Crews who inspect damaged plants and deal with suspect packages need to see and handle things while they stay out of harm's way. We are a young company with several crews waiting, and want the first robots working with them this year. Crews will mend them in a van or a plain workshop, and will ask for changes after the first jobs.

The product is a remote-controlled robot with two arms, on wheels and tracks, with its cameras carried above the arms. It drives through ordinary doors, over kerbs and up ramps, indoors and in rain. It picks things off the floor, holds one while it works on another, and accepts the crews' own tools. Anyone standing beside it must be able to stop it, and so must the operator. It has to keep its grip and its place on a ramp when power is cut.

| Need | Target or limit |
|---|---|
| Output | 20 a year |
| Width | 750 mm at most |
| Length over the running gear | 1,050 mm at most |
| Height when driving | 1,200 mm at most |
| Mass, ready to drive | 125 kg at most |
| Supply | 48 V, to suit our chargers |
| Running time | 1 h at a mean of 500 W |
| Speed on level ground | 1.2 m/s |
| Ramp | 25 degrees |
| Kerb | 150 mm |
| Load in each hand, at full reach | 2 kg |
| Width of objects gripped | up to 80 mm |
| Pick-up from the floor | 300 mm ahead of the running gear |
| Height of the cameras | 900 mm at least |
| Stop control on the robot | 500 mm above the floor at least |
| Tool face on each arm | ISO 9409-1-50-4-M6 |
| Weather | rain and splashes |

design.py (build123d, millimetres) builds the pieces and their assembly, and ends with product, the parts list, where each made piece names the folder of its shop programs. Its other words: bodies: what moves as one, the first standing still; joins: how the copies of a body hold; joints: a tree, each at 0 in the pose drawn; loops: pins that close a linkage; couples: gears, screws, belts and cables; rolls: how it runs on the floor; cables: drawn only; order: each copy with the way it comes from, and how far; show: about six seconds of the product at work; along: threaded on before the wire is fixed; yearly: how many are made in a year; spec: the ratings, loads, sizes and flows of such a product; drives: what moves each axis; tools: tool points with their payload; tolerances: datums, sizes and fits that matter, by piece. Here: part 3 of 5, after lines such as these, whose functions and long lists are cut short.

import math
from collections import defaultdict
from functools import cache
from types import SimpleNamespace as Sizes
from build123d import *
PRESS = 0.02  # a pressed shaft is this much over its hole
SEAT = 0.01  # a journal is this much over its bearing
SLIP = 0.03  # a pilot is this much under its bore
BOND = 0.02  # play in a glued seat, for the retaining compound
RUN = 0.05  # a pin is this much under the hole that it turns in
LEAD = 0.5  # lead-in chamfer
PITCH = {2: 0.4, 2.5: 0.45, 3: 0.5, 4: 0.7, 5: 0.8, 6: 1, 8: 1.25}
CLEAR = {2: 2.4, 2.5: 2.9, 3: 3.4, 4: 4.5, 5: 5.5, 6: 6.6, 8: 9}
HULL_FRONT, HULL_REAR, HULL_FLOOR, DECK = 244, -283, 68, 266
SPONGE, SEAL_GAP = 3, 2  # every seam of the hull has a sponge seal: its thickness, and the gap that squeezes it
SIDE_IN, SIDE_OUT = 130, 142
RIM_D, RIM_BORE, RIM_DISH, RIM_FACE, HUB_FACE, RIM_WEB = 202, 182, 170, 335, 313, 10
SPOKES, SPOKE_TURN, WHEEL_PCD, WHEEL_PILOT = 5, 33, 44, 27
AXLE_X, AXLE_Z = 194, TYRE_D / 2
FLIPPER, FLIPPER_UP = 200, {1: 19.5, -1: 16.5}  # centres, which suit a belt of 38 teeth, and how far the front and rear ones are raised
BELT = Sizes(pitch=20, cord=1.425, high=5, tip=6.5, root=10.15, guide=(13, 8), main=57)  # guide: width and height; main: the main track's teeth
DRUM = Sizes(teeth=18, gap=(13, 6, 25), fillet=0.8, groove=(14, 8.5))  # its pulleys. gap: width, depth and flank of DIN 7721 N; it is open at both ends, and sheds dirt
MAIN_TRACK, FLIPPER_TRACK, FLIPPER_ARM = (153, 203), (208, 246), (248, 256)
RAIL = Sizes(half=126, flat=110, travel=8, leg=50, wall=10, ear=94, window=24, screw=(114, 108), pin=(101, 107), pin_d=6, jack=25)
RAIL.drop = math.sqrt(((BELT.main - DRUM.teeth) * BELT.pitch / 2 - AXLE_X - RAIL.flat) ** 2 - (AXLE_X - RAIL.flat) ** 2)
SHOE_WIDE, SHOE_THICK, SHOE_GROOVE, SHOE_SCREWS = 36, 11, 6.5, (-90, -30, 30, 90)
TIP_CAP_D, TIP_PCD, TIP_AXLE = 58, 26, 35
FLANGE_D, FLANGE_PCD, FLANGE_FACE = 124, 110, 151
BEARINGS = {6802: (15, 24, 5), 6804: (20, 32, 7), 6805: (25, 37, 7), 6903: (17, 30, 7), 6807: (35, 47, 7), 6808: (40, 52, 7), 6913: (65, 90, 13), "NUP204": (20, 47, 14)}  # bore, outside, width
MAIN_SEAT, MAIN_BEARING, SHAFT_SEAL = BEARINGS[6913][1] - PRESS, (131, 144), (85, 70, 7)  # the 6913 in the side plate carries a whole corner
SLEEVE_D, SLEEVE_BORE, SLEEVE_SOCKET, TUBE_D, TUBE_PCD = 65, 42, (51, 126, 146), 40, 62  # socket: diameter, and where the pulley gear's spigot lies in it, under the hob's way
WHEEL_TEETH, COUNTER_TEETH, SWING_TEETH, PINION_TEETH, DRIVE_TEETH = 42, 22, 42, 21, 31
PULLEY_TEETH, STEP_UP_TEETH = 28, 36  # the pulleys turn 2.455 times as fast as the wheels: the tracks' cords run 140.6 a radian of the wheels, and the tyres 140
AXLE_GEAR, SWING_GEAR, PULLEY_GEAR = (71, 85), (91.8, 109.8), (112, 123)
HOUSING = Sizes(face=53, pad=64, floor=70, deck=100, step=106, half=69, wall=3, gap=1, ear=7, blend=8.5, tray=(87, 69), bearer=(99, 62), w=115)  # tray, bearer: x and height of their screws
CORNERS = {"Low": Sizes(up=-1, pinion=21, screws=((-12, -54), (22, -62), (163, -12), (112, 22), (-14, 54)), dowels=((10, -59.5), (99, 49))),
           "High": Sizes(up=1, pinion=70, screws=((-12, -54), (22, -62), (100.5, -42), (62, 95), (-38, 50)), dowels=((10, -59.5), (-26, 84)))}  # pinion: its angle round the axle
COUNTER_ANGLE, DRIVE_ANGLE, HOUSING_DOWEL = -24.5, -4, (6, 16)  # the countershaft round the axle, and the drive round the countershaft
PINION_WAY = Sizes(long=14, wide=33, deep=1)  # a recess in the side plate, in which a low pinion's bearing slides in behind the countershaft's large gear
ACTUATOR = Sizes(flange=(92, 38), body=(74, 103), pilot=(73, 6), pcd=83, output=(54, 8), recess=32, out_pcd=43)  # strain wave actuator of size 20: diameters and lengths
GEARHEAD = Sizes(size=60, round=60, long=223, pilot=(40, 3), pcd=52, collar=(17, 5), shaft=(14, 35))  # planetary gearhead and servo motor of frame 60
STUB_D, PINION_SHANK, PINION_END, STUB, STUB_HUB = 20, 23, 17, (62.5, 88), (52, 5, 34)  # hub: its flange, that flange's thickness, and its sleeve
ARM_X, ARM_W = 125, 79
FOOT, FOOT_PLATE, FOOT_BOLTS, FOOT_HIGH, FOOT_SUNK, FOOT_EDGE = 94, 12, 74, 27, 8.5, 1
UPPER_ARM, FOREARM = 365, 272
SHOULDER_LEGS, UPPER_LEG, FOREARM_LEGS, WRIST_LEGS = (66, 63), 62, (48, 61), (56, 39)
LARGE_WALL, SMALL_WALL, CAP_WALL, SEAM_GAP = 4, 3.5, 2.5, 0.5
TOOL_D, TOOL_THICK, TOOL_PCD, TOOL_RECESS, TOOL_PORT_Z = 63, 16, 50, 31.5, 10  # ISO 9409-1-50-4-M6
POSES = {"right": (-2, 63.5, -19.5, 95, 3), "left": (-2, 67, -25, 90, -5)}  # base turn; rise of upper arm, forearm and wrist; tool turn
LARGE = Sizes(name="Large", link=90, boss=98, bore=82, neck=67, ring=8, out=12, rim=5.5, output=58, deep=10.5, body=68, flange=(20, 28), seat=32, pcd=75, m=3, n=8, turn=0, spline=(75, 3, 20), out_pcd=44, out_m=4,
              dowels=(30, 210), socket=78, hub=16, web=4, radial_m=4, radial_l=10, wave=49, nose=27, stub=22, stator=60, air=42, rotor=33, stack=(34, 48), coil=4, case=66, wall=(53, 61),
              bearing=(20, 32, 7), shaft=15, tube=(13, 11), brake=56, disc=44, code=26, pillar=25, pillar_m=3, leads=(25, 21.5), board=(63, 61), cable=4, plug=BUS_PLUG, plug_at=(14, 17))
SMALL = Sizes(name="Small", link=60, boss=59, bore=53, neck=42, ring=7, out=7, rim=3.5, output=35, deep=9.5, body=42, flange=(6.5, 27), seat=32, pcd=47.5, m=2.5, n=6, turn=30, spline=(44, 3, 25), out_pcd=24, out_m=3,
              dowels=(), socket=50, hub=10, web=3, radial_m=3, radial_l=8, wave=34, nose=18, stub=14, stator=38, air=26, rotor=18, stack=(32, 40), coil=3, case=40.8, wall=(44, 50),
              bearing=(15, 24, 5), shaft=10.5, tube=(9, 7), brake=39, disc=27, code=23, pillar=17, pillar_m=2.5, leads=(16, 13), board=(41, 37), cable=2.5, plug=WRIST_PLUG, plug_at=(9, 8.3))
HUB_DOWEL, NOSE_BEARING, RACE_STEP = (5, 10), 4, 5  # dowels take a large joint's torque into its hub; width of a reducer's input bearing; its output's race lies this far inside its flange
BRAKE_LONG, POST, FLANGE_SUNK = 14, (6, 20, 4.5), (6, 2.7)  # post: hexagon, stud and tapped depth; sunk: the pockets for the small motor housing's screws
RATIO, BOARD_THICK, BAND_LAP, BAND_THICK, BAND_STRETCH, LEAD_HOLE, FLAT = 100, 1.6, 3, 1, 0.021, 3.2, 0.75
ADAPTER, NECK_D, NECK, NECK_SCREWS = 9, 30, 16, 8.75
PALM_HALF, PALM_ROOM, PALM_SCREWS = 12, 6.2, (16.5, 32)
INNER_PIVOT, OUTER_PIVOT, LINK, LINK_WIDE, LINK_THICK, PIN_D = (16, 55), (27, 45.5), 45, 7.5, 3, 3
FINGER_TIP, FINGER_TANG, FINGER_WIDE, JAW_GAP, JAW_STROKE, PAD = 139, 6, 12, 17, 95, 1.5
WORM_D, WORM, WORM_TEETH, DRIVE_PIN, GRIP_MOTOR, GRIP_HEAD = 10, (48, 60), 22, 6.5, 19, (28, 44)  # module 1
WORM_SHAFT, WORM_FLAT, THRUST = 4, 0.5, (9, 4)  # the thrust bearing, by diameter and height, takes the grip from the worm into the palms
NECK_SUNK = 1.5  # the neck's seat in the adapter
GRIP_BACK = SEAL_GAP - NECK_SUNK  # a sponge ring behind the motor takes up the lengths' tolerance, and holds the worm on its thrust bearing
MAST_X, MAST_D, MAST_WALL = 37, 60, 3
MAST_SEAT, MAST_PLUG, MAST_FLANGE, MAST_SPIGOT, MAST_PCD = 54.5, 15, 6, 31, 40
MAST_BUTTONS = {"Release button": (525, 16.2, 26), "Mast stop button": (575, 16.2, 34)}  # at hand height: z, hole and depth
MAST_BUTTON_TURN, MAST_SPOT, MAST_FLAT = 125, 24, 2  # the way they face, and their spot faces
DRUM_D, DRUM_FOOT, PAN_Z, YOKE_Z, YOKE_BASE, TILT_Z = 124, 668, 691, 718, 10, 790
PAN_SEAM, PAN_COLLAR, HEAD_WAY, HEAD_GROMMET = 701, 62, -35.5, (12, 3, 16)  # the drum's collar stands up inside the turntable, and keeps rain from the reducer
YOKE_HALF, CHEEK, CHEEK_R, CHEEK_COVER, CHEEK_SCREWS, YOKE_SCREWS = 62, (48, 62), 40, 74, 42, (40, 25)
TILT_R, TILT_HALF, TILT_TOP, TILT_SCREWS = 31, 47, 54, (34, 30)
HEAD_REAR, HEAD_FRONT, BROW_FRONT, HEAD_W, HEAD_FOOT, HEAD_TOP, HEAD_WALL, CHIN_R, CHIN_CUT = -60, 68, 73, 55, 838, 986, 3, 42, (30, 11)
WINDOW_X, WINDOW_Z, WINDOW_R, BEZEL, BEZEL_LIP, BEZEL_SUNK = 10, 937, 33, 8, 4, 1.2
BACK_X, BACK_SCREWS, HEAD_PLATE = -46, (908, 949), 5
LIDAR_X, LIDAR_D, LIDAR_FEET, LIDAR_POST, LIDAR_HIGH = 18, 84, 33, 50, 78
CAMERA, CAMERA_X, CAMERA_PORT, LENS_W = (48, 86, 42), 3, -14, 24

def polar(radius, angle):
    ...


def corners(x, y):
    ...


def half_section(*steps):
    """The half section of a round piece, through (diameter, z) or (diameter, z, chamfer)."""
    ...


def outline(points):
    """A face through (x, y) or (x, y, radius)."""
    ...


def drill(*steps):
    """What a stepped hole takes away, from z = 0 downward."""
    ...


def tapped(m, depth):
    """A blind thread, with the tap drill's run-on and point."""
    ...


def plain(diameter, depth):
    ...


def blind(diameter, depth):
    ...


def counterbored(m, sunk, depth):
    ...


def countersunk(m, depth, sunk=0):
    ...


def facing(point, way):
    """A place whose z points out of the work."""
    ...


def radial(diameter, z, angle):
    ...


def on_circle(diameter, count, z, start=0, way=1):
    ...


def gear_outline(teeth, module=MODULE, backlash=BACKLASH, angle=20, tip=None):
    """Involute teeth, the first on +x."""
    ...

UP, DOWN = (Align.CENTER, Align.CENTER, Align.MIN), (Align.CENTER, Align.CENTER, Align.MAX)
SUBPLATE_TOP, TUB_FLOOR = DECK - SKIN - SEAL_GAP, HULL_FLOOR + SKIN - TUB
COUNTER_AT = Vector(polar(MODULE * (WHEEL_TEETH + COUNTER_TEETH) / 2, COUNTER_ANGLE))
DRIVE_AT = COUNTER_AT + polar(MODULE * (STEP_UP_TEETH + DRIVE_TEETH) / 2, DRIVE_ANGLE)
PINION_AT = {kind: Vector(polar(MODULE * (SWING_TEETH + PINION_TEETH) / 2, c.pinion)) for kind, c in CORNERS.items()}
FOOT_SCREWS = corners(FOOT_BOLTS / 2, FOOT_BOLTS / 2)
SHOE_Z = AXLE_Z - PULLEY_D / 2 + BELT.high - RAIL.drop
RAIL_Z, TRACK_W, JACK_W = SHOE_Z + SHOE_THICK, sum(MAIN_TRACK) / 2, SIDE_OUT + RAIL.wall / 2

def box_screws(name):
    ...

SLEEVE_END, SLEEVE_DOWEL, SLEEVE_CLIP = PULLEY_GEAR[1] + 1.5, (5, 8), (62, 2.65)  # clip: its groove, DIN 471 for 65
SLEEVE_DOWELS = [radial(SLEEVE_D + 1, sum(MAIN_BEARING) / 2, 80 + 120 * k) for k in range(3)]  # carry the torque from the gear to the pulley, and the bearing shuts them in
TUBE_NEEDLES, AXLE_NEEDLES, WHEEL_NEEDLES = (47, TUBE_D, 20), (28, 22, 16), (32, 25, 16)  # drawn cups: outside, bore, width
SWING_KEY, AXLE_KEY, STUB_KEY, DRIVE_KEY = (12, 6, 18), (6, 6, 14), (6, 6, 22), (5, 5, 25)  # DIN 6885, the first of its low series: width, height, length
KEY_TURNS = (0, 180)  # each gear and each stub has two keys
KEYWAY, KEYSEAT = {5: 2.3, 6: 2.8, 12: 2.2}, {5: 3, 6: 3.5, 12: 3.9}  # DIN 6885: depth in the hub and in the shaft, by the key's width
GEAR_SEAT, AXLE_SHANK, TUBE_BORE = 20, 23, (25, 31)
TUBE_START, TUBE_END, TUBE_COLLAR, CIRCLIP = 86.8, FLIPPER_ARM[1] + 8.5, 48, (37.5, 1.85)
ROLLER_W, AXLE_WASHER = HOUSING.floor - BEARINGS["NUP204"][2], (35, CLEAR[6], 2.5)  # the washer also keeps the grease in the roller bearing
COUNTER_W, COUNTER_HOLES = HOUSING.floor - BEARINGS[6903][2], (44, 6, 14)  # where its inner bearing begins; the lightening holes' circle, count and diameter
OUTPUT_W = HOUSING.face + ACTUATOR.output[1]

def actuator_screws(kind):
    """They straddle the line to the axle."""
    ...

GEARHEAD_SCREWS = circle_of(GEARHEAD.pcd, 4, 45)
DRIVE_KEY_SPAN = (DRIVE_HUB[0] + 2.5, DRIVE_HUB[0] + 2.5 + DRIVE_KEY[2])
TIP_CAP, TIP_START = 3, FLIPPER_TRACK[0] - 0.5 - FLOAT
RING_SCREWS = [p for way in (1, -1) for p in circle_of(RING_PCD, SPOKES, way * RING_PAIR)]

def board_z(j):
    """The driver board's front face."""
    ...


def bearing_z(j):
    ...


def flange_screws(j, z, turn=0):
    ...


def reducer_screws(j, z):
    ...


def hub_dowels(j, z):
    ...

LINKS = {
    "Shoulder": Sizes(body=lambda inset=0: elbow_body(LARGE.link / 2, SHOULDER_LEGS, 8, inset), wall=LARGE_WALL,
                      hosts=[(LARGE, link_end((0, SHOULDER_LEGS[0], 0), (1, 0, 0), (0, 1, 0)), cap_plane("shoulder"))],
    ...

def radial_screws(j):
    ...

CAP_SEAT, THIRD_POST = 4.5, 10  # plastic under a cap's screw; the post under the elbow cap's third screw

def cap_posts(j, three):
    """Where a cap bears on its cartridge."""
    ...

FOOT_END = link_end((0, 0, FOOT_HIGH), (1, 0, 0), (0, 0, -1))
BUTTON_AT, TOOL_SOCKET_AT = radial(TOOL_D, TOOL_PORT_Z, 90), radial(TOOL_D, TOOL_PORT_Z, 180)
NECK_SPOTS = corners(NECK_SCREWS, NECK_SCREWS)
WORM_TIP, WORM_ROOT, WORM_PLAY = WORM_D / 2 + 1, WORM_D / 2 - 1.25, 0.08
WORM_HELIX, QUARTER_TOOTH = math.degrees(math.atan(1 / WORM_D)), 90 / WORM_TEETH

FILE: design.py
@cache
def make_worm_wheel():
    """Drawn about its pivot; the drive pin lies a quarter tooth off +x, so that one wheel turned over suits the worm's other side
    Its rim is throated, and its flanks are cut to wrap the worm; they are drawn straight across"""
    twist = math.degrees(FINGER_TANG * math.tan(math.radians(WORM_HELIX)) / (WORM_TEETH / 2))
    with BuildPart() as wheel:
        add(Solid.extrude_linear_with_rotation(Pos(0, 0, -FINGER_TANG / 2) * Rot(0, 0, -twist / 2) * gear_outline(WORM_TEETH, 1, WORM_PLAY, tip=WORM_TEETH / 2 + 1.4), (0, 0, 0), (0, 0, FINGER_TANG), twist))
        Torus((WORM_TEETH + WORM_D) / 2, WORM_D / 2 - 1, mode=Mode.SUBTRACT)
        with Locations((0, 0), polar(DRIVE_PIN, QUARTER_TOOTH)):
            Hole((PIN_D - PRESS) / 2)
    return wheel.part


@cache
def make_finger_link():
    with BuildPart() as link:
        with BuildSketch():
            SlotCenterPoint((LINK / 2, 0), (0, 0), LINK_WIDE)
            with Locations((0, 0), (DRIVE_PIN, 0), (LINK, 0)):
                Circle((PIN_D - PRESS) / 2, mode=Mode.SUBTRACT)
        extrude(amount=LINK_THICK)
    return link.part


JAW_X = JAW_GAP / 2 + PAD
KNUCKLES = [(x, z + LINK) for x, z in (INNER_PIVOT, OUTER_PIVOT)]
PAD_LONG = 26


@cache
def make_finger():
    """Drawn with the gripper's z along y: a tang between the links, and a wider tip."""
    (x0, z0), (x1, z1) = KNUCKLES
    with BuildPart() as finger:
        with BuildSketch():
            add(outline([(JAW_X, FINGER_TIP, 1), (JAW_X, z0 - 3, 3), (x1 - 1, z1 - 6.5, 3), (x1 + 4, z1 - 2, 3), (x1 + 2, z0 + 8, 12), (JAW_X + 6, FINGER_TIP, 2)]))
        extrude(amount=FINGER_WIDE / 2, both=True)
        for way in (1, -1):
            with BuildSketch(Plane.XY.offset(way * (FINGER_TANG / 2 - 0.1))):
                with Locations((x0, z0 + 6)):
                    Rectangle(60, 40, align=(Align.CENTER, Align.MAX))
            extrude(amount=way * FINGER_WIDE, mode=Mode.SUBTRACT)
        with Locations(KNUCKLES):
            Hole((PIN_D + RUN) / 2)
    return finger.part


@cache
def make_finger_pad():
    with BuildPart() as pad:
        with BuildSketch():
            RectangleRounded(PAD_LONG, FINGER_WIDE, 1)
        extrude(amount=PAD)
    return pad.part


# ---- Mast, pan-tilt unit and head: x and y count from the mast, z from the floor.
MAST_FOOT, MAST_BORE, DRUM_SPIGOT, PAN_ROOF = SUBPLATE_TOP, MAST_D - 2 * MAST_WALL, 22, PAN_SEAM + SMALL.rim + SEAM_GAP
MAST_SCREWS = [radial(MAST_D - 0.2, DRUM_FOOT - 11, 45 + 90 * k) for k in range(4)]
MAST_PLACES = {name: radial(MAST_D - 2 * MAST_FLAT, z, MAST_BUTTON_TURN) for name, (z, *_) in MAST_BUTTONS.items()}

@cache
def make_mast():
    with BuildPart() as mast:
        foot, plug, drum = MAST_FOOT + MAST_FLANGE, MAST_FOOT + MAST_PLUG + 1, DRUM_FOOT - DRUM_SPIGOT - 1  # both ends are bored
        revolve(half_section((MAST_SEAT, foot, 0.3), (MAST_D, foot), (MAST_D, DRUM_FOOT), (MAST_SEAT, DRUM_FOOT, 0.3), (MAST_SEAT, drum), (MAST_BORE, drum), (MAST_BORE, plug), (MAST_SEAT, plug)), Axis.Z)
        with Locations([at * Pos(0, 0, 0.1) for at in MAST_SCREWS]):  # under the drum
            add(countersunk(4, MAST_WALL + 0.5, 0.1), mode=Mode.SUBTRACT)
        for name, (_, hole, _) in MAST_BUTTONS.items():
            add(MAST_PLACES[name] * drill((MAST_SPOT, MAST_FLAT), (MAST_SPOT, 0), (hole, 0), (hole, -MAST_WALL)), mode=Mode.SUBTRACT)
    return mast.part


@cache
def make_mast_plug():
    """The mast's foot, welded to the tube"""
    seam, top = MAST_FOOT + MAST_FLANGE, MAST_FOOT + MAST_PLUG
    with BuildPart() as plug:
        revolve(half_section((24, MAST_FOOT - 1.5, LEAD), (MAST_SPIGOT - RUN, MAST_FOOT - 1.5, LEAD), (MAST_SPIGOT - RUN, MAST_FOOT), (MAST_D, MAST_FOOT, 0.3), (MAST_D, seam),
                             (MAST_SEAT - RUN, seam), (MAST_SEAT - RUN, top, LEAD), (24, top, LEAD)), Axis.Z)
        with Locations(on_circle(MAST_PCD, 6, top)):
            add(plain(5, MAST_PLUG), mode=Mode.SUBTRACT)
    return plug.part


@cache
def make_pan_drum():
    j, foot, spigot = SMALL, DRUM_FOOT - DRUM_SPIGOT, MAST_SEAT - RUN
    with BuildPart() as drum:
        revolve(half_section((j.neck, foot), (spigot, foot, 1), (spigot, DRUM_FOOT), (DRUM_D, DRUM_FOOT, 2), (DRUM_D, PAN_Z, LEAD), (PAN_COLLAR, PAN_Z), (PAN_COLLAR, PAN_ROOF - SEAM_GAP, LEAD),
                             (j.bore, PAN_ROOF - SEAM_GAP, LEAD), (j.bore, PAN_SEAM - j.seat), (j.neck, PAN_SEAM - j.seat)), Axis.Z)
        with Locations(flange_screws(j, PAN_SEAM - j.seat)):
            add(tapped(j.m, j.ring + 1), mode=Mode.SUBTRACT)
        with Locations([radial(MAST_SEAT, DRUM_FOOT - 11, 45 + 90 * k) for k in range(4)]):
            add(plain(4, (MAST_SEAT - j.neck) / 2 + 0.3), mode=Mode.SUBTRACT)
    return drum.part


PAN_FACE, TURNTABLE_WEB = PAN_SEAM + SMALL.out, 4


@cache
def make_turntable():
    j, floor, hood = SMALL, PAN_FACE + TURNTABLE_WEB, PAN_COLLAR + 12
    with BuildPart() as table:
        revolve(half_section((j.tube[0] + 3, PAN_FACE), (j.output + SLIP, PAN_FACE), (j.output + SLIP, PAN_ROOF, 0.3), (hood, PAN_ROOF),
                             (hood, PAN_Z + SEAM_GAP, LEAD), (DRUM_D, PAN_Z + SEAM_GAP, LEAD), (DRUM_D, YOKE_Z, LEAD), (80, YOKE_Z, LEAD), (80, floor), (j.tube[0] + 3, floor, LEAD)), Axis.Z)
        with Locations(on_circle(j.out_pcd, 6, floor)):
            add(plain(CLEAR[j.out_m], TURNTABLE_WEB), mode=Mode.SUBTRACT)
        with Locations([(x, y, YOKE_Z) for x, y in corners(*YOKE_SCREWS)]):
            add(tapped(5, 13), mode=Mode.SUBTRACT)
    return table.part


CHEEK_FOOT, CHEEK_MIDDLE = YOKE_Z + YOKE_BASE, sum(CHEEK) / 2
CABLE_W = CHEEK[1] - 7  # where the cable runs down a cheek


@cache
def make_yoke_base():
    with BuildPart() as base:
        with BuildSketch(Plane.XY.offset(YOKE_Z)):
            RectangleRounded(2 * YOKE_HALF, 2 * CHEEK[1], 2)
        extrude(amount=YOKE_BASE)
        with BuildSketch(Plane.XY.offset(YOKE_Z)):  # cable way
            SlotCenterPoint((0, (CABLE_W - 1.5) / 2), (0, 0), 9)
        extrude(amount=YOKE_BASE - 1.5, mode=Mode.SUBTRACT)
        with Locations((0, CABLE_W - 1.5, CHEEK_FOOT)):
            add(plain(8, YOKE_BASE), mode=Mode.SUBTRACT)
        with Locations([(x, y, CHEEK_FOOT) for x, y in corners(*YOKE_SCREWS)]):
            add(countersunk(5, YOKE_BASE), mode=Mode.SUBTRACT)
        with Locations([facing((x, y, YOKE_Z), (0, 0, -1)) for x, y in corners(CHEEK_SCREWS, CHEEK_MIDDLE)]):
            add(counterbored(5, 5.2, YOKE_BASE), mode=Mode.SUBTRACT)
    return base.part


CHEEK_WEB, CHEEK_EDGE, COVER_THICK, COVER_PCD, IDLER = (2, 5), 1.2, 2, 64, 6807


@cache
def make_cheek():
    """Drawn about the tilt axis, with its inner face on z = 0."""
    thick, foot = CHEEK[1] - CHEEK[0], CHEEK_FOOT - TILT_Z
    with BuildPart() as cheek:
        with BuildSketch():
            add(outline([(-YOKE_HALF + 2, foot), (YOKE_HALF - 2, foot), (CHEEK_R - 9, CHEEK_R, CHEEK_R - 1), (9 - CHEEK_R, CHEEK_R, CHEEK_R - 1)]))
        extrude(amount=thick)
        chamfer(cheek.faces().sort_by(Axis.Z)[-1].edges().sort_by(Axis.Y)[1:], CHEEK_EDGE)
        with Locations((0, 0, thick)):
            add(drill((CHEEK_COVER, 0), (CHEEK_COVER, -COVER_THICK), (54, -COVER_THICK), (54, CHEEK_WEB[1] - thick), (14, CHEEK_WEB[1] - thick), (14, CHEEK_WEB[0] - thick),
                      (SMALL.output + SLIP, CHEEK_WEB[0] - thick), (SMALL.output + SLIP, -thick)), mode=Mode.SUBTRACT)
        with Locations(on_circle(SMALL.out_pcd, 6, CHEEK_WEB[1])):
            add(plain(CLEAR[SMALL.out_m], CHEEK_WEB[1]), mode=Mode.SUBTRACT)
        with Locations(on_circle(COVER_PCD, 3, thick - COVER_THICK, 90)):
            add(tapped(3, 7), mode=Mode.SUBTRACT)
        with Locations([facing((x, foot, thick / 2), (0, -1, 0)) for x in (CHEEK_SCREWS, -CHEEK_SCREWS)]):
            add(tapped(5, 13), mode=Mode.SUBTRACT)
        with Locations(facing((0, foot, CABLE_W - CHEEK[0]), (0, -1, 0))):  # cable way
            add(blind(7.5, -foot - 24), mode=Mode.SUBTRACT)
    return cheek.part


@cache
def make_cheek_cover():
    with BuildPart() as cover:
        Cylinder(CHEEK_COVER / 2 - 0.4, COVER_THICK, align=UP)
        with Locations(on_circle(COVER_PCD, 3, COVER_THICK, 90)):
            add(countersunk(3, COVER_THICK, -0.4), mode=Mode.SUBTRACT)
    return cover.part


TILT_FACE = CHEEK[0] + CHEEK_WEB[0]  # the tilt reducer's output face


@cache
def make_trunnion():
    """Bolts to the idle cheek as the reducer does to the other"""
    journal, shoulder, end = BEARINGS[IDLER][0] + SEAT, TILT_HALF - TILT_FACE, TILT_HALF - TILT_FACE - BEARINGS[IDLER][2]
    collar = -CHEEK_WEB[0] - 0.2  # it stands off the cheek, so that only the end face bears
    with BuildPart() as trunnion:
        revolve(half_section((8, 0), (SMALL.output, 0, LEAD), (SMALL.output, collar), (38, collar), (38, shoulder), (journal, shoulder), (journal, end, LEAD), (8, end)), Axis.Z)
        with Locations(on_circle(SMALL.out_pcd, 6, 0)):
            add(tapped(3, 6), mode=Mode.SUBTRACT)
    return trunnion.part


@cache
def make_tilt_body():
    """Drawn about the tilt axis, which is z; y points up to the head."""
    j, top, seat, idler = SMALL, HEAD_FOOT - TILT_Z, TILT_FACE - SMALL.out - SMALL.seat, BEARINGS[IDLER][1] + BOND
    shoulder = BEARINGS[IDLER][2] - TILT_HALF
    with BuildPart() as body:
        with BuildSketch():
            add(outline([(-TILT_TOP, top, 2), (-TILT_TOP, top - 6, 2), (-TILT_R - 2, 14, 30), (-TILT_R + 3, -TILT_R, TILT_R - 3), (TILT_R - 3, -TILT_R, TILT_R - 3), (TILT_R + 2, 14, 30), (TILT_TOP, top - 6, 2), (TILT_TOP, top, 2)]))
        extrude(amount=TILT_HALF, both=True)
        add(drill((j.bore + 1, TILT_HALF), (j.bore, TILT_HALF - LEAD), (j.bore, seat), (j.neck, seat), (j.neck, shoulder), (idler, shoulder), (idler, LEAD - TILT_HALF), (idler + 1, -TILT_HALF)), mode=Mode.SUBTRACT)
        with Locations(flange_screws(j, seat, 90)):
            add(tapped(j.m, j.ring + 1), mode=Mode.SUBTRACT)
        with Locations([facing((x, top, z), (0, 1, 0)) for x, z in corners(*TILT_SCREWS)]):
            add(tapped(4, 8.5), mode=Mode.SUBTRACT)
        with Locations(facing((0, top, HEAD_WAY), (0, 1, 0))):  # cable way to the head
            add(drill((HEAD_GROMMET[2], 0), (HEAD_GROMMET[2], -3), (8, -3), (8, 18 - top)), mode=Mode.SUBTRACT)
    return body.part


def head_outline(front, radius, inset=0):
    return outline([(HEAD_REAR + inset, inset - HEAD_W, 2), (front - inset, inset - HEAD_W, radius - inset), (front - inset, HEAD_W - inset, radius - inset), (HEAD_REAR + inset, HEAD_W - inset, 2)])


def head_body(inset):
    """A chin with well-rounded front corners under a round brow."""
    with BuildPart() as body:
        extrude(Pos(0, 0, HEAD_FOOT) * head_outline(HEAD_FRONT, CHIN_R, inset), WINDOW_Z - HEAD_FOOT)
        extrude(Pos(0, 0, WINDOW_Z) * head_outline(BROW_FRONT, HEAD_W - 0.5, inset), HEAD_TOP - inset - WINDOW_Z)
    return body.part


def window(radius):
    with BuildPart() as cut:
        with BuildSketch(Plane.XZ):
            SlotCenterPoint((WINDOW_X + 50, WINDOW_Z), (WINDOW_X, WINDOW_Z), 2 * radius)
        extrude(amount=HEAD_W + 5, both=True)
    return cut.part


BACK_PLACES = [facing((BACK_X, way * HEAD_W, z), (0, way, 0)) for z in BACK_SCREWS for way in (1, -1)]
CAMERA_SCREWS = [(CAMERA_X, y) for y in (30, -30)]


def bezel_screws():
    """Two on each side and four in front, round the chin and round the brow."""
    places = []
    for front, radius, slant, rise in ((HEAD_FRONT, CHIN_R, 26, -1), (BROW_FRONT, HEAD_W - 0.5, 34, 1)):
        z = WINDOW_Z + rise * (WINDOW_R - BEZEL / 2)
        for way in (1, -1):
            places += [facing((WINDOW_X, way * HEAD_W, z), (0, way, 0)), Pos(front - radius, way * (HEAD_W - radius)) * radial(2 * radius, z, way * slant)]
    return places


@cache
def make_head_shell():
    with BuildPart() as shell:
        add(head_body(0))
        with Locations((HEAD_REAR, 0, 928)):  # recess across the back
            Box(12, 2 * HEAD_W + 2, 54, mode=Mode.SUBTRACT)
        add(head_body(HEAD_WALL) - Pos(HEAD_REAR, 0, 928 + 50) * Box(12 + 2 * HEAD_WALL, 2 * HEAD_W, 60 + 100, mode=Mode.PRIVATE), mode=Mode.SUBTRACT)
        add(window(WINDOW_R), mode=Mode.SUBTRACT)
        add((head_body(HEAD_WALL) - head_body(HEAD_WALL + BEZEL_LIP)) & (window(WINDOW_R + 2) - window(WINDOW_R - BEZEL + 0.5)))  # lip behind the bezel
        with Locations(bezel_screws()):
            add(plain(1.7, HEAD_WALL + BEZEL_LIP + 0.5), mode=Mode.SUBTRACT)
        with BuildSketch(Plane.XZ):  # the chin rises toward the front
            add(outline([(HEAD_FRONT - CHIN_CUT[0], HEAD_FOOT), (HEAD_FRONT + 1, HEAD_FOOT), (HEAD_FRONT + 1, HEAD_FOOT + CHIN_CUT[1])]))
        extrude(amount=HEAD_W, both=True, mode=Mode.SUBTRACT)
        with Locations(BACK_PLACES):
            add(countersunk(3, HEAD_WALL), mode=Mode.SUBTRACT)
        with Locations([facing((-48 + 5 * i, way * HEAD_W, 854 + 8 * k + 4 * (i % 2)), (0, way, 0)) for i in range(4) for k in range(4) for way in (1, -1)]):  # vents
            add(plain(2.2, HEAD_WALL), mode=Mode.SUBTRACT)
        with Locations([(x, y, HEAD_TOP) for x, y in CAMERA_SCREWS]):
            add(plain(CLEAR[4], HEAD_WALL), mode=Mode.SUBTRACT)
        with Locations((CAMERA_PORT, 0, HEAD_TOP)):  # the camera's cable
            add(plain(12, HEAD_WALL), mode=Mode.SUBTRACT)
    return shell.part


@cache
def make_bezel():
    with BuildPart() as bezel:
        add(head_body(0) & window(WINDOW_R - 0.1))
        add(head_body(HEAD_WALL), mode=Mode.SUBTRACT)
        add(window(WINDOW_R - BEZEL), mode=Mode.SUBTRACT)
        with Locations(bezel_screws()):
            add(drill((4.8, 0), (4.8, -BEZEL_SUNK), (2.6, -BEZEL_SUNK), (2.6, -HEAD_WALL - 0.5)), mode=Mode.SUBTRACT)
    return bezel.part


BACK_FEET = [(BACK_X, y) for y in (30, -30)]
LIDAR_SPOTS = [(LIDAR_X + x, y) for x, y in corners(LIDAR_FEET, LIDAR_FEET)]


@cache
def make_head_plate():
    top = HEAD_FOOT + HEAD_PLATE
    with BuildPart() as plate:
        extrude(Pos(0, 0, HEAD_FOOT) * head_outline(HEAD_FRONT, CHIN_R, HEAD_WALL + 0.4), HEAD_PLATE)
        with Locations([(x, y, top) for x, y in corners(*TILT_SCREWS)]):
            add(countersunk(4, HEAD_PLATE), mode=Mode.SUBTRACT)
        with Locations([facing((x, y, HEAD_FOOT), (0, 0, -1)) for x, y in BACK_FEET]):
            add(countersunk(4, HEAD_PLATE), mode=Mode.SUBTRACT)
        with Locations([(x, y, top) for x, y in LIDAR_SPOTS + box_screws("Radio") + box_screws("Ethernet switch")]):
            add(plain(4, HEAD_PLATE), mode=Mode.SUBTRACT)
        with Locations((0, HEAD_WAY, top)):
            add(plain(HEAD_GROMMET[0], HEAD_PLATE), mode=Mode.SUBTRACT)
    return plate.part


@cache
def make_head_back():
    """Stands on the head plate and holds the shell"""
    foot, top, half = HEAD_FOOT + HEAD_PLATE, BACK_SCREWS[1] + 8, HEAD_W - HEAD_WALL
    with BuildPart() as back:
        with BuildSketch(Plane.YZ.offset(BACK_X)):
            with Locations((0, (foot + top) / 2)):
                RectangleRounded(2 * half, top - foot, 2)
                RectangleRounded(2 * half - 36, top - foot - 36, 8, mode=Mode.SUBTRACT)
        extrude(amount=4, both=True)
        with Locations([at * Pos(0, 0, -HEAD_WALL) for at in BACK_PLACES]):
            add(tapped(3, 8), mode=Mode.SUBTRACT)
        with Locations([facing((x, y, foot), (0, 0, -1)) for x, y in BACK_FEET]):
            add(tapped(4, 9), mode=Mode.SUBTRACT)
    return back.part


LIDAR_Z = HEAD_FOOT + HEAD_PLATE + LIDAR_POST


@cache
def make_lidar():
    with BuildPart() as lidar:
        with BuildSketch():
            RectangleRounded(2 * LIDAR_FEET + 11, 2 * LIDAR_FEET + 11, 5.5)
            with Locations(corners(LIDAR_FEET, LIDAR_FEET)):
                Circle(CLEAR[4] / 2, mode=Mode.SUBTRACT)
        extrude(amount=4)
        revolve(half_section((0, 0), (LIDAR_D, 0), (LIDAR_D, 24), (LIDAR_D - 2, 24), (LIDAR_D - 2, 68), (LIDAR_D, 68), (LIDAR_D, LIDAR_HIGH, 2), (0, LIDAR_HIGH)), Axis.Z)
    return lidar.part


@cache
def make_camera():
    with BuildPart() as camera:
        Box(CAMERA[0] - 4, CAMERA[1] - 4, 4, align=UP)
        with BuildSketch(Plane.YZ):
            add(outline([(-CAMERA[1] / 2, 4), (CAMERA[1] / 2, 4), (CAMERA[1] / 2, CAMERA[2] + 2, 7), (-CAMERA[1] / 2, CAMERA[2] + 2, 7)]))
        extrude(amount=CAMERA[0] / 2, both=True)
        with Locations([facing((CAMERA[0] / 2, y, 24), (1, 0, 0)) for y in (LENS_W, -LENS_W)]):
            add(drill((24, 0), (16, -2), (16, -5)), mode=Mode.SUBTRACT)
        with Locations([facing((0, y, 0), (0, 0, -1)) for _, y in CAMERA_SCREWS]):
            add(plain(4, 9), mode=Mode.SUBTRACT)
        with Locations((0, 0, CAMERA[2] + 2)):
            add(plain(8, 8), mode=Mode.SUBTRACT)
    return camera.part


@cache
def make_range_finder():
    with BuildPart() as finder:
        revolve(half_section((0, -6), (8, -6), (8, 0), (40, 0), (40, 5, 1.5), (16, 5), (16, 10), (0, 10)), Axis.Z)
        with BuildSketch(Plane.YZ):
            add(outline([(-10, 10), (10, 10), (10, 44, 5), (-10, 44, 5)]))
        extrude(amount=10, both=True)
        with Locations([facing((10, 0, z), (1, 0, 0)) for z in (20, 34)]):
            add(plain(11, 2), mode=Mode.SUBTRACT)
        with Locations((0, 0, 10)):  # its cable comes up through the stud
            add(plain(4, 16), mode=Mode.SUBTRACT)
    return finder.part


# ---- Putting it together. Each copy is noted with its place and body, and the steps in the order of assembly.
PLACES, BODIES = defaultdict(list), defaultdict(list, hull=[])
JOINS, HINGES, COUPLES, LOOPS, DRIVES, TOOLS, CABLES, WHEELS, SCREWS = [], [], [], [], [], [], [], [], {}
X, Y, Z = Vector(1, 0, 0), Vector(0, 1, 0), Vector(0, 0, 1)


def xyz(v):
    return [round(c, 4) + 0.0 for c in v]


def spot(place, x=0, y=0, z=0):
    return (place * Pos(x, y, z)).position


def heading(place, x=0, y=0, z=1):
    return (spot(place, x, y, z) - place.position).normalized()


def frame(origin, x, y):
    return Location(Plane(origin, x, Vector(x).cross(Vector(y))))


def last(piece):
    return f"{piece}-{len(PLACES[piece])}"


def put(piece, body, place=Pos()):
    PLACES[piece].append(place)
    BODIES[body].append(last(piece))
    return last(piece)


def step(copies, way=None, travel=30):
    copies = [copies] if isinstance(copies, str) else list(copies)
    return {"put": copies} if way is None else {"put": copies, "from": xyz(way), "travel": travel}


def group(name, steps, way=None, travel=30):
    return [{"group": name, "steps": steps}, step("@" + name, way, travel)]


def laid_on(copy):
    return {"put": [copy], "in_place": "wound"}


def join(kind, first, *others):
    JOINS.extend([first, other, kind] for other in others)


def screw_in(m, length, body, places, sunk=False, further=2, lock="thread lock"):
    """The steps that put in screws, whose places have z out of the work."""
    piece = f"{'Countersunk' if sunk else 'Cap'} screw M{m}x{length}, {lock}"
    bright = sunk and m < 5 and length > 8
    SCREWS[piece] = {"bought": f"{'ISO10642' if sunk else 'ISO4762'} M{m}x{length}", "finish": "zinc steel" if bright else "blackened steel"}
    if lock == "sealing":
        SCREWS[piece] |= {"bought": f"sealing cap screw M{m} x {length} with an O-ring under its head and a nylon patch", "material": "stainless steel 304",
                          "threads": [{"male": True, "d": m, "pitch": PITCH[m], "from": [0, 0, 0], "to": [0, 0, -length]}]}
    by_way = defaultdict(list)
    for place in places:
        by_way[tuple(xyz(heading(place)))].append(put(piece, body, place))
    return [step(copies, way, length + further) for way, copies in by_way.items()]


def hinge(name, on, moves, at, axis, limits=None):
    HINGES.append({"name": name, "type": "hinge", "on": on, "moves": moves, "at": xyz(at), "axis": xyz(axis), **({"range": list(limits)} if limits else {})})


def bearing(number, place, outer_body, inner_body):
    return [put(f"Bearing {number} outer ring", outer_body, place), put(f"Bearing {number} inner ring", inner_body, place)]


RATINGS = {"Large": {"rated": 52, "peak": 82}, "Small": {"rated": 10, "peak": 28}}
FLIP = Rot(180, 0, 0)


def plug_spots(j):
    """On the board's back: the pads of the lead that is soldered to it, and the socket that faces along the link."""
    return (-6.5 * j.cable, 0), j.plug_at


def cartridge(name, j, at, out_at, host, driven, speed, board_screws=1):
    """One joint's drive. Its motor is built aside with the wave generator, and the reducer is pushed over that in the host. at: its frame in the host; out_at: the same, turned with the output."""
    size, rotor, z = j.name, name + " rotor", heading(at)
    housing, stator = put(f"{size} motor housing", host, at), put(f"{size} motor stator", host, at)
    outer, inner = bearing(6804 if j is LARGE else 6802, at * Pos(0, 0, bearing_z(j)), host, rotor)
    reducer, wave = [put(f"{size} reducer housing", host, at), put(f"{size} reducer output", driven, out_at)], put(f"{size} wave generator", rotor, at)
    shaft, magnets, tube = put(f"{size} rotor shaft", rotor, at), put(f"{size} motor rotor", rotor, at), put(f"{size} cable tube", driven, out_at)
    brake = [put(f"{size} brake", host, at), put(f"{size} brake disc", rotor, at)]
    rings = [put(f"{size} motor encoder ring", rotor, at), put(f"{size} output encoder ring", driven, out_at)]
    posts = [put(f"{size} board post", host, at * p) for p in on_circle(2 * j.pillar, 3, board_z(j) + POST[0], way=-1)]
    back = at * Pos(0, 0, board_z(j) - BOARD_THICK)
    board, plug = put(f"{size} driver board", host, at * Pos(0, 0, board_z(j)) * FLIP), put("Bus plug" if j is LARGE else "Wrist plug", host, back * Pos(j.plug_at) * FLIP)
    join("glue", housing, stator), join("glue", shaft, magnets, rings[0]), join("solder", board, plug)
    join("glue", housing, outer), join("press", shaft, inner, wave), join("glue", tube, reducer[1], rings[1])
    steps = [step(housing), step([outer, inner], z, j.wall[1]), step(stator, z, 30), *group(rotor, [step(shaft), step(wave, z, 10), step(magnets, -z, 50)], z, 60),
             step(brake, -z, 20), step(posts, -z, 25), step(rings[0], -z, 20), *group(name + " tube", [step(tube), step(rings[1], -z, 5)], -z, 95),
             *group(name + " board", [step(board), step(plug, -z, 10)], -z, 15), *screw_in(j.pillar_m, 5, host, [back * p for p in on_circle(2 * j.pillar, 3, 0, way=-1)[:board_screws]])]
    hinge(rotor, host, rotor, at.position, z)
    COUPLES.append({"follows": rotor, "drive": name, "ratio": -RATIO, "between": [wave, reducer[1]], "unit": True})
    DRIVES.append({"joint": name, "by": [stator, magnets], **RATINGS[size], "speed": speed, "brake": True})
    motor_screws = screw_in(j.m, 8, host, [at * p for p in flange_screws(j, -j.flange[1] - FLANGE_SUNK[1])], further=30) if j is SMALL else []
    dowels = [put("Hub dowel", driven, out_at * p) for p in hub_dowels(j, j.hub - HUB_DOWEL[1])]
    join("press", reducer[1], *dowels)  # pressed in at the bench, with an anvil inside the cup
    reducer_in = group(name + " reducer", [step(reducer), step(dowels, z, 10)], z, 45) if dowels else [step(reducer, z, 45)]
    return [*group(name + " motor", steps, z, 105), *motor_screws, *reducer_in, *screw_in(*j.spline[1:], host, [at * p for p in reducer_screws(j, -j.flange[0])], further=10)]


def output_screws(j, face, web, body, sunk=False):
    return screw_in(j.out_m, {3: 8, 4: 12 if j is LARGE else 10}[web], body, [face * p for p in on_circle(j.out_pcd, 6, web)], sunk)


def gripper(side, at, hand):
    """at: the adapter's face. The fingers are built on the worm, and the palms close over them."""
    x, y, z = heading(at, 1, 0, 0), heading(at, 0, 1, 0), heading(at)
    worm_body, drive = f"{side} worm", f"{side} gripper"
    motor = [put("Gripper motor", hand, at), put("Gripper motor shaft", worm_body, at * Rot(0, 0, WORM_TURN))]
    plug = put("Gripper plug", hand, at * Pos(0, 0, GRIP_BACK) * FLIP)
    worm = put("Worm", worm_body, at * Rot(0, 0, WORM_TURN))
    thrust = [put("Thrust bearing shaft washer", worm_body, at * Pos(0, 0, WORM[1])), put("Thrust bearing housing washer", hand, at * Pos(0, 0, WORM[1] + THRUST[1] - 1.2))]
    join("glue", motor[1], worm)  # the flat drives it
    steps = [step([*motor, plug]), step(worm, z, 20), step(thrust, z, 10)]
    hinge(drive, hand, worm_body, at.position, -z, [round(WORM_TEETH * math.degrees(math.asin((gap - JAW_GAP) / 2 / LINK))) for gap in (0.2, JAW_STROKE)])
    for way, name in ((1, f"{side} first finger"), (-1, f"{side} second finger")):
        half = at * Rot(0, 0, 90 - 90 * way)
        across = heading(half, 0, 1, 0)
        inner, outer, tip = name + " inner link", name + " outer link", name + " tip"
        flat = lambda pivot, offset: half * frame((pivot[0], offset, pivot[1]), Z, X)
        links = [[put("Finger link", body, flat(pivot, offset)) for body, pivot in ((inner, INNER_PIVOT), (outer, OUTER_PIVOT))] for offset in (-FINGER_TANG / 2 - LINK_THICK, FINGER_TANG / 2)]
        pins = [[put("Pivot pin", body, flat(pivot, -PALM_HALF)), *[put("Link pin", body, flat(pivot, -FINGER_WIDE / 2) * Pos(d, 0)) for d in along]]
                for body, pivot, along in ((inner, INNER_PIVOT, (DRIVE_PIN, LINK)), (outer, OUTER_PIVOT, (LINK,)))]
        wheel = put("Worm wheel", inner, flat(INNER_PIVOT, 0) * Rot(90 - 90 * way, 0, 0) * Rot(0, 0, -QUARTER_TOOTH))
        finger = put("Finger", tip, half * frame((0, 0, 0), X, Z))
        pad = put("Finger pad", tip, half * frame((JAW_X, 0, FINGER_TIP - 1 - PAD_LONG / 2), Z, Y))
        for k in (0, 1):
            for pin in pins[k]:
                join("press", pin, links[0][k], links[1][k])
        join("press", wheel, *pins[0][:2]), join("glue", finger, pad)
        steps += group(name, [step(finger), step(pad, heading(half, -1, 0, 0), 5), step([pins[0][2], pins[1][1]], across, 15), step(links[0], -across, 10), step([*pins[0][:2], pins[1][0]], across, 25),
                              step(wheel, across, 20), step(links[1], across, 20)], heading(half, 1, 0, 0), 20)
        hinge(name, hand, inner, spot(half, INNER_PIVOT[0], 0, INNER_PIVOT[1]), across)
        hinge(outer, hand, outer, spot(half, OUTER_PIVOT[0], 0, OUTER_PIVOT[1]), across)
        hinge(tip, inner, tip, spot(half, KNUCKLES[0][0], 0, KNUCKLES[0][1]), across)
        LOOPS.append({"between": [tip, outer], "at": xyz(spot(half, KNUCKLES[1][0], 0, KNUCKLES[1][1])), "axis": xyz(across)})
        COUPLES.append({"follows": name, "drive": drive, "ratio": 1 / WORM_TEETH, "between": [wheel, worm]})
    halves = [at * frame((0, 0, 0), way * X, Z) for way in (1, -1)]
    palms, neck, adapter = [put("Palm", hand, p) for p in halves], put("Gripper neck", hand, at), put("Gripper adapter", hand, at)
    dowel = put("Flange dowel", hand, at * Pos(TOOL_PCD / 2, 0, -ADAPTER - 6))
    join("press", adapter, dowel)
    DRIVES.append({"joint": drive, "by": motor, "rated": 0.45, "peak": 0.6, "speed": 900})  # at the worm: 53 N a jaw, and 70 at the current limit
    TOOLS.append({"on": palms[0], "at": xyz(spot(at, 0, 0, FINGER_TIP - PAD_LONG / 2)), "payload_kg": 2})  # the arm's 3 kg at the flange, less the gripper and its overhang
    steps += [step(palms[0], y, 20), step(palms[1], -y, 20), *screw_in(3, 16, hand, [p * facing((*PALM_SCREWS, 4 - PALM_HALF), (0, 0, -1)) for p in halves]),
              step(neck, -z, 25), step(put("Motor cushion", hand, at * Pos(0, 0, -NECK_SUNK)), -z, 10), step(adapter, -z, 10),
              step(dowel, -z, 10), *screw_in(2.5, 30, hand, [at * facing((a, b, 1 - ADAPTER), (0, 0, -1)) for a, b in NECK_SPOTS])]
    return [*group(side + " hand", steps, z, 20), *screw_in(6, 12, hand, [at * p for p in on_circle(TOOL_PCD, 4, -6, 45)])]


WORM_TURN = -90
J1_REACH, J1_MIDDLE = 160, 48  # the base joints turn from one side of the mast round to the other; without the mast they would reach 175
CAPS = {"Shoulder": ["Shoulder cap"], "Upper arm": ["Upper arm cap", "Elbow cap"], "Forearm": ["Forearm cap"], "Wrist": ["Wrist cap"]}
ARM_FRAMES = {}


def arm(side, way):
    turn, upper, fore, wrist, tool = POSES[side]
    ahead = Vector(polar(1, turn))
    left = Z.cross(ahead)
    out, rise = left * way, lambda angle: ahead * math.cos(math.radians(angle)) + Z * math.sin(math.radians(angle))
    pointing = rise(wrist - 90) * math.cos(math.radians(tool)) + left * math.sin(math.radians(tool))
    base = Pos(ARM_X, way * ARM_W, DECK)
    chain = [("Shoulder", "shoulder", frame(spot(base, z=FOOT_HIGH + SHOULDER_LEGS[0]), out, -Z))]
    chain.append(("Upper arm", "upper arm", frame(chain[-1][2].position + out * (SHOULDER_LEGS[1] + UPPER_LEG), rise(upper), -out)))
    chain.append(("Forearm", "forearm", frame(spot(chain[-1][2], UPPER_ARM, UPPER_LEG + FOREARM_LEGS[0]), rise(fore), out)))
    chain.append(("Wrist", "wrist 1", frame(spot(chain[-1][2], FOREARM, FOREARM_LEGS[1] + WRIST_LEGS[1]), -out, rise(wrist))))
    chain.append(("Wrist", "wrist 2", frame(spot(chain[-1][2], 0, sum(WRIST_LEGS)), -rise(wrist), pointing)))
    bodies, hand = [f"{side} {body}" for _, body, _ in chain], f"{side} hand"
    hosts = [(k, which, j, place * end) for k, (link, _, place) in enumerate(chain) for which, (j, end, _) in enumerate(LINKS[link].hosts)]
    socket = lambda k: chain[k][2] * LINKS[chain[k][0]].sockets[0][1]
    flange_at = hosts[-1][3] * Rot(0, 0, 180)
    outputs = [("hull", base * FOOT_END), (bodies[0], socket(0)), (bodies[2], socket(2)), (bodies[3], socket(3)), (bodies[4], socket(4)), (hand, flange_at)]
    # Each axis, its angle as drawn, and its reach to either side. The controller keeps the arm off the chassis, the mast and the other arm.
    axes = [(Z, turn + way * J1_MIDDLE, J1_REACH), (-left, upper - 90, 175), (-left, fore - upper, 150), (-left, wrist - fore - 90, 175), (rise(wrist), tool, 175), (pointing, 0, 175)]
    ARM_FRAMES[side] = [(bodies[k], j, at, *output) for (k, _, j, at), output in zip(hosts, outputs)]
    built, fastened, capped = [[step(put(link, body, place))] for (link, _, place), body in zip(chain, bodies)], [], []
    for n, ((k, which, j, at), (driven, out_at), (axis, now, reach)) in enumerate(zip(hosts, outputs, axes)):
        name, host, z, three = f"{side} J{n + 1}", bodies[k], heading(at), n == 2
        hinge(name, *((driven, host) if n < 2 else (host, driven)), at.position, axis, (-reach - now, reach - now))
        built[k] += cartridge(name, j, at, out_at, host, driven, 180, 0 if three else 1)
        if three:
            built[k].append(step(put("Cap post", host, at * facing((j.pillar, 0, board_z(j) - BOARD_THICK), (0, 0, -1))), -z, 12))
        cap, rim = CAPS[chain[k][0]][which], chain[k][2] * Location(LINKS[chain[k][0]].hosts[which][2])
        gasket = put(f"{cap} gasket", host, rim)
        join("glue", built[k][0]["put"][0], gasket)
        capped.append([step(gasket, heading(rim), 25), step(put(cap, host, chain[k][2]), -z, 45),
                       *screw_in(j.pillar_m, 10, host, [at * facing((x, y, face - CAP_SEAT), (0, 0, -1)) for x, y, face in cap_posts(j, three)], further=25, lock="sealing")])
        if n < 5:
            built[k] += [step(put(f"{j.name} output hub", driven, out_at), z, 10), *output_screws(j, out_at * Pos(0, 0, j.out), j.web, driven)]
            band = put(f"{j.name} sealing band", driven, out_at)
            fastened.append([*screw_in(j.radial_m, j.radial_l, driven, [out_at * p for p in radial_screws(j)], sunk=True), laid_on(band)])
    flange = put("Tool flange", hand, flange_at)
    ports = [(put(piece, hand, flange_at * p), heading(flange_at * p)) for piece, p in (("Teach button", BUTTON_AT), ("Tool socket", TOOL_SOCKET_AT))]
    join("glue", flange, *[port for port, _ in ports])
    steps = group(bodies[0], built[0])
    for k, way_in in ((1, out), (2, -out), (3, out), (4, rise(wrist))):
        steps += [*group(bodies[k], built[k], way_in, 20), *fastened[k]]
    steps += [step(flange, pointing, 10), *output_screws(SMALL, flange_at * Pos(0, 0, SMALL.out), SMALL.web, hand, sunk=True), *[step(port, way_in, 15) for port, way_in in ports],
              *gripper(side, flange_at * Pos(0, 0, TOOL_THICK + ADAPTER), hand)]
    steps += [s for cap in capped[1:] for s in cap]  # each cap goes on when the cables under it are plugged in
    dowel = put("Foot dowel", "hull", base * Pos(FOOT_BOLTS / 2, 0, SUBPLATE_TOP - DECK - 6))
    join("press", last("Subplate"), dowel)
    return [step(dowel, Z, 10), step(put("Arm foot", "hull", base), Z, 20), *screw_in(8, 20, "hull", [base * Pos(x, y, FOOT_PLATE - FOOT_SUNK) for x, y in FOOT_SCREWS]),
            *group(side + " arm", steps, Z, 20), *fastened[0], *capped[0]]


BELT_STEP, TOOTH_STEP = 360 / DRUM.teeth, 360 / WHEEL_TEETH
REAR_LAG = BELT_STEP * (-2 * AXLE_X / BELT.pitch % 1)  # how far the main track sets the rear pulleys round from the front ones
TRACK_PHASE = (FLIPPER_UP[1] - FLIPPER_UP[-1] - REAR_LAG) / 2  # where a belt's tooth stands on the front pulleys


def meshing(gear_turn, teeth, toward, pinion_teeth):
    """How a pinion stands to a gear that is turned so."""
    return toward + 180 + 180 / pinion_teeth + (toward - gear_turn) * teeth / pinion_teeth

def corner(side, way, end, plate):
    name = f"{side} {'front' if end > 0 else 'rear'}"
    wheel, pulley, flipper, tip, counter, pinion, drive = [f"{name} {part}" for part in ("wheel", "pulley", "flipper", "tip", "countershaft", "pinion", "drive pinion")]
    centre, out, driven = Vector(end * AXLE_X, 0, AXLE_Z), Y * way, end == -way
    kind = "Low" if driven else "High"
    at = lambda turn=0, w=0, x=0, z=0: Location(Plane(centre + Vector(x, way * w, z), (polar(1, turn)[0], 0, polar(1, turn)[1]), out))
    inward, lift = 90 + 90 * end, 90 - end * (90 - FLIPPER_UP[end])
    on_counter, on_pinion, on_drive = [dict(x=-end * p.X, z=CORNERS[kind].up * p.Y) for p in (COUNTER_AT, PINION_AT[kind], DRIVE_AT)]
    aim = lambda angle: inward - end * CORNERS[kind].up * angle  # an angle in the housing, as the hull has it
    pulley_turn, toward = TRACK_PHASE + (REAR_LAG if end < 0 else 0), aim(COUNTER_ANGLE)
    turns = [meshing(pulley_turn, PULLEY_TEETH, toward, STEP_UP_TEETH), meshing(lift, SWING_TEETH, aim(CORNERS[kind].pinion), PINION_TEETH)]
    wheel_turn, drive_turn = meshing(turns[0], COUNTER_TEETH, toward + 180, WHEEL_TEETH), meshing(turns[0], STEP_UP_TEETH, aim(DRIVE_ANGLE), DRIVE_TEETH)
    wheel_turn += round((SPOKE_TURN - wheel_turn) / TOOTH_STEP) * TOOTH_STEP
    tip_at = lambda turn=lift, w=0: at(turn, w, *polar(FLIPPER, lift))

    # main bearing, its flange, and twin pulley
    flange, seal, big = put("Bearing flange", "hull", at()), put("Shaft seal", "hull", at(w=MAIN_BEARING[1])), bearing(6913, at(w=MAIN_BEARING[0]), "hull", pulley)
    drum, small = put("Twin pulley", pulley, at(pulley_turn)), bearing(6808, at(w=FLIPPER_TRACK[1] - 8), pulley, flipper)
    pulley_gear, tube_needles = put("Pulley gear", pulley, at(pulley_turn)), put("Tube needle bearing", pulley, at(w=SLEEVE_SOCKET[1]))
    dowels = [put("Pulley dowel", pulley, at(pulley_turn) * p * Pos(0, 0, -SLEEVE_DOWEL[1] - 1.4)) for p in SLEEVE_DOWELS]
    join("press", plate, big[0]), join("press", flange, seal), join("press", drum, big[1], small[0], *dowels), join("press", pulley_gear, tube_needles), join("glue", drum, pulley_gear)
    steps = [step(big, out, 15), *group(name + " flange", [step(flange), step(seal, out, 15)], out, 15), *screw_in(5, 14, "hull", [at() * p for p in on_circle(FLANGE_PCD, 4, FLANGE_FACE - 5.2)]),
             *group(pulley, [step(drum), step(small, out, 12), *group(pulley + " gear", [step(pulley_gear), step(tube_needles, out, 22)], -out, 25),
                             *[step(pin, heading(at(pulley_turn) * p), 15) for pin, p in zip(dowels, SLEEVE_DOWELS)]], out, 45),
             step(put("Sleeve circlip", pulley, at(pulley_turn, MAIN_BEARING[0] - SLEEVE_CLIP[1])), -out, 25)]

    # flipper
    tube, plate_arm, tip_axle = put("Swing tube", flipper, at(lift)), put("Flipper arm", flipper, at(lift)), put("Tip axle", flipper, tip_at())
    needles = [put("Wheel needle bearing", flipper, at(w=TUBE_END - WHEEL_NEEDLES[2])), put("Axle needle bearing", flipper, at(w=TUBE_START))]
    tip_pulley = put("Tip pulley", tip, tip_at(pulley_turn))
    tip_bearings = [bearing(6807, tip_at(w=w), tip, flipper) for w in (FLIPPER_TRACK[0] - 0.5, FLIPPER_TRACK[1] - 7.5)]
    cap_places = [tip_at(w=FLIPPER_ARM[1]), tip_at(w=TIP_START) * FLIP]
    caps = [put("Tip cap", flipper, p) for p in cap_places]
    track = put("Flipper track", flipper, Location(Plane(spot(at(w=sum(FLIPPER_TRACK) / 2)), heading(at(lift), 1, 0, 0), Y * -end)))
    join("press", tube, *needles, small[1]), join("press", tip_pulley, *[b[0] for b in tip_bearings]), join("press", tip_axle, *[b[1] for b in tip_bearings])
    steps += group(flipper, [step(tube), step(needles[0], out, 20), step(needles[1], -out, 20), step(plate_arm, -out, 175), *screw_in(6, 16, flipper, [at(lift) * p for p in on_circle(TUBE_PCD, 6, TUBE_END)]),
                             step(tip_axle, -out, 10), step(caps[0], out, 10), *screw_in(4, 20, flipper, [cap_places[0] * p for p in on_circle(TIP_PCD, 6, TIP_CAP)], sunk=True),
                             *group(tip, [step(tip_pulley), step(tip_bearings[0], -out, 10), step(tip_bearings[1], out, 10)], -out, 45),
                             step(caps[1], -out, 10), *screw_in(4, 12, flipper, [cap_places[1] * p for p in on_circle(TIP_PCD, 6, TIP_CAP)], sunk=True)], out, 175)

    # gearing
    shafts = [put("Countershaft", counter, at(turns[0], **on_counter)), put("Flipper pinion", pinion, at(turns[1], **on_pinion))]
    outer_bearings = [bearing(number, at(w=SIDE_IN, **where), "hull", body) for number, where, body in ((6903, on_counter, counter), (6903, on_pinion, pinion), (6805, on_drive, drive))[:2 + driven]]
    keys = lambda piece, size, body, turn, span, seat, turns=KEY_TURNS, **where: [
        step(put(piece, body, at(turn + more, sum(span) / 2, **where) * Pos(seat / 2 - KEYSEAT[size[0]], 0)), heading(at(turn + more), 1, 0, 0), 6) for more in turns]
    swing_gear, circlip = put("Swing gear", flipper, at(lift)), put("Circlip", flipper, at(lift, SWING_GEAR[0] - 1.8))
    axle, axle_gear, housing = put("Axle", wheel, at(wheel_turn)), put("Axle gear", wheel, at(wheel_turn)), put(f"{kind} gear housing", "hull", at(inward))
    roller, inner_bearing = bearing("NUP204", at(w=ROLLER_W), "hull", wheel), bearing(6903, at(w=COUNTER_W, **on_counter), "hull", counter)
    pins = [put("Housing dowel", "hull", at(inward) * Pos(x, y, SIDE_IN - 9)) for x, y in CORNERS[kind].dowels]
    join("glue", plate, *[b[0] for b in outer_bearings]), join("glue", housing, roller[0], inner_bearing[0]), join("press", housing, *pins)
    join("press", shafts[0], outer_bearings[0][1], inner_bearing[1]), join("press", shafts[1], outer_bearings[1][1])
    # Each ball bearing is pressed on its shaft first, with an anvil under the inner ring. Its outer ring then slides into its seat, in a slow retaining compound that sets once the housing is screwed down.
    pressed = [{"group": counter, "steps": [step(shafts[0]), step(outer_bearings[0], out, 10), step(inner_bearing, -out, 10)]},
               {"group": pinion, "steps": [step(shafts[1]), step(outer_bearings[1], out, 10)]}]
    pinion_in = step("@" + pinion, -out, 80)
    if kind == "Low":  # it comes down beside the countershaft's large gear, slides along the recess into mesh, and drops into its seat
        moves = (-out * (BEARINGS[6903][2] - PINION_WAY.deep / 2), heading(at(aim(CORNERS[kind].pinion)), 1, 0, 0) * PINION_WAY.long, -out * 80)
        pinion_in = {"put": ["@" + pinion], "path": [xyz(move) for move in moves]}
    housed = [step(housing), step(roller, out, 80), step(pins, out, 12)]
    if driven:  # the main track takes the drive to this side's other corner
        motor, drive_pinion = [put("Drive gear motor", "hull", at(inward, **on_drive)), put("Drive gear motor output", drive, at(drive_turn, **on_drive))], put("Drive pinion", drive, at(drive_turn, **on_drive))
        join("press", drive_pinion, outer_bearings[2][1])
        housed += [*group(name + " drive", [step(motor), *keys("Drive key", DRIVE_KEY, drive, drive_turn, DRIVE_KEY_SPAN, GEARHEAD.shaft[0], KEY_TURNS[:1], **on_drive)], -out, 90),
                   *screw_in(5, 12, "hull", [at(inward, **on_drive) * Pos(x, y, HOUSING.step) for x, y in GEARHEAD_SCREWS], further=20),
                   *group(drive, [step(drive_pinion), step(outer_bearings[2], out, 10)], out, 35)]
        DRIVES.append({"joint": wheel, "by": motor, "rated": 60, "peak": 120, "speed": 620, "brake": True})  # 30 and 64 N m at the gearhead, geared 2.2 to 1
    actuator = [put("Flipper actuator", "hull", at(aim(CORNERS[kind].pinion), **on_pinion)), put("Flipper actuator output", pinion, at(turns[1], **on_pinion))]
    DRIVES.append({"joint": flipper, "by": actuator, "rated": 100, "peak": 140, "speed": 30, "brake": True})  # 52 and 73 N m at the actuator, geared 2 to 1
    steps += [step(put("Thrust washer", flipper, at(w=SWING_GEAR[1])), -out, 30), *keys("Swing key", SWING_KEY, flipper, lift, SWING_GEAR, TUBE_D),
              *pressed, step(["@" + counter, swing_gear], -out, 60), step(circlip, -out, 10), pinion_in, *keys("Stub key", STUB_KEY, pinion, turns[1], STUB, STUB_D, **on_pinion),
              step(axle, out, 210), step(put("Gear washer", wheel, at(w=AXLE_GEAR[1])), -out, 40), *keys("Axle key", AXLE_KEY, wheel, wheel_turn, AXLE_GEAR, GEAR_SEAT), step(axle_gear, -out, 40), *group(name + " housing", housed, -out, 85),
              *screw_in(6, 40, "hull", [at(inward) * facing((x, y, HOUSING.deck), -Z) for x, y in CORNERS[kind].screws]),
              step(put("Axle washer", wheel, at(w=ROLLER_W - AXLE_WASHER[2])), -out, 10), *screw_in(6, 12, wheel, [at(w=ROLLER_W - AXLE_WASHER[2]) * FLIP]),
              *group(name + " actuator", [step(actuator), step(put("Pinion hub", pinion, at(turns[1], **on_pinion)), out, 10),
                                          *screw_in(4, 12, pinion, [at(turns[1], **on_pinion) * p for p in on_circle(ACTUATOR.out_pcd, 6, OUTPUT_W + STUB_HUB[1])], further=20)], -out, 40),
              *screw_in(5, 45, "hull", [at(inward) * facing((p.X, p.Y, HOUSING.face - ACTUATOR.flange[1]), -Z) for p in actuator_screws(kind)], further=25)]

    hinge(wheel, "hull", wheel, spot(at(w=HUB_FACE)), Y), hinge(pulley, "hull", pulley, spot(at(w=SIDE_OUT)), Y)
    hinge(flipper, "hull", flipper, spot(at(w=FLIPPER_ARM[0])), Y * -end, (-180 - FLIPPER_UP[end], 180 - FLIPPER_UP[end])), hinge(tip, flipper, tip, spot(tip_at(w=FLIPPER_TRACK[0])), Y)
    hinge(counter, "hull", counter, spot(at(w=HOUSING.floor, **on_counter)), Y), hinge(pinion, "hull", pinion, spot(at(w=SIDE_IN, **on_pinion)), Y * -end)
    first, second = ((wheel, axle_gear, WHEEL_TEETH / COUNTER_TEETH), (pulley, pulley_gear, PULLEY_TEETH / STEP_UP_TEETH))[::1 if driven else -1]
    COUPLES.extend([{"follows": counter, "drive": first[0], "ratio": -first[2], "between": [shafts[0], first[1]]},
                    {"follows": second[0], "drive": counter, "ratio": -1 / second[2], "between": [second[1], shafts[0]]},
                    {"follows": pinion, "drive": flipper, "ratio": -SWING_TEETH / PINION_TEETH, "between": [shafts[1], swing_gear]},
                    {"follows": tip, "drive": pulley, "between": [tip_pulley, drum], "belt": track}])  # the tip pulley also turns back as far as its flipper swings
    if driven:
        hinge(drive, "hull", drive, spot(at(w=SIDE_IN, **on_drive)), Y)
        COUPLES.append({"follows": drive, "drive": counter, "ratio": -STEP_UP_TEETH / DRIVE_TEETH, "between": [drive_pinion, shafts[0]]})
    rim, tyre = put("Rim", wheel, at(wheel_turn)), put("Tyre", wheel, at(wheel_turn))
    join("press", rim, tyre), WHEELS.append([wheel, tyre])
    later = [laid_on(track), *group(wheel, [step(rim), step(tyre, out, 75), step(put("Rim ring", wheel, at(wheel_turn)), out, 10),
                                            *screw_in(4, 12, wheel, [at(wheel_turn) * Pos(x, y, RIM_FACE) for x, y in RING_SCREWS], sunk=True)], out, 70),
             *screw_in(6, 16, wheel, [at(wheel_turn) * p for p in on_circle(WHEEL_PCD, SPOKES, HUB_FACE - 4)])]
    return Sizes(steps=steps, last=later, drum=drum, pulley=pulley)


def track_rail(way, plate):
    at = Rot(0, 0, 90 - 90 * way)
    on_ears = lambda place, w: [at * facing((end * place[0], w, place[1]), Y) for end in (1, -1)]
    pins = [put("Rail pin", "hull", p) for p in on_ears(RAIL.pin, SIDE_OUT - 8)]
    jacks = [put("Jack screw", "hull", at * facing((end * RAIL.pin[0], JACK_W, RAIL.pin[1] - RAIL.pin_d / 2 - RAIL.jack), -Z)) for end in (1, -1)]
    join("press", plate, *pins)
    rail = [step(put("Track rail", "hull", at)), step(put("Track shoe", "hull", at), -Z, 10),
            *screw_in(4, 12, "hull", [at * facing((x, TRACK_W, SHOE_Z + SHOE_GROOVE), -Z) for x in SHOE_SCREWS], sunk=True)]
    return [step(pins, Y * way, 12), *group(f"rail on {plate}", rail, Y * way, 70), step(jacks, -Z, 30), step([put("Rail washer", "hull", p) for p in on_ears(RAIL.screw, SIDE_OUT + RAIL.wall)], Y * way, 10),
            *screw_in(8, 25, "hull", on_ears(RAIL.screw, SIDE_OUT + RAIL.wall + 1.6))]


def running_gear(side, way):
    plate, rib = put(f"{side.capitalize()} side plate", "hull"), put("Side rib", "hull", Rot(0, 0, 90 - 90 * way))
    seals = [put(name, "hull", Pos(0, way * (SIDE_IN + out * SPONGE / 2))) for name, out in (("Rim seal", 1), ("Nose seal", 1), ("Boss seal", -1))]
    join("glue", plate, rib, *seals)
    driven, idle = [corner(side, way, end, plate) for end in (-way, way)]
    track = put("Main track", "hull", Location(Plane((0, way * TRACK_W, AXLE_Z), X, -Y)))
    COUPLES.insert(len(COUPLES) - 4, {"follows": idle.pulley, "drive": driven.pulley, "between": [idle.drum, driven.drum], "belt": track})
    return [step(plate), *[step(seal, -Y * way, 10) for seal in seals], *idle.steps, *driven.steps, step(rib, Z, 20), *track_rail(way, plate)], [laid_on(track), *driven.last, *idle.last]
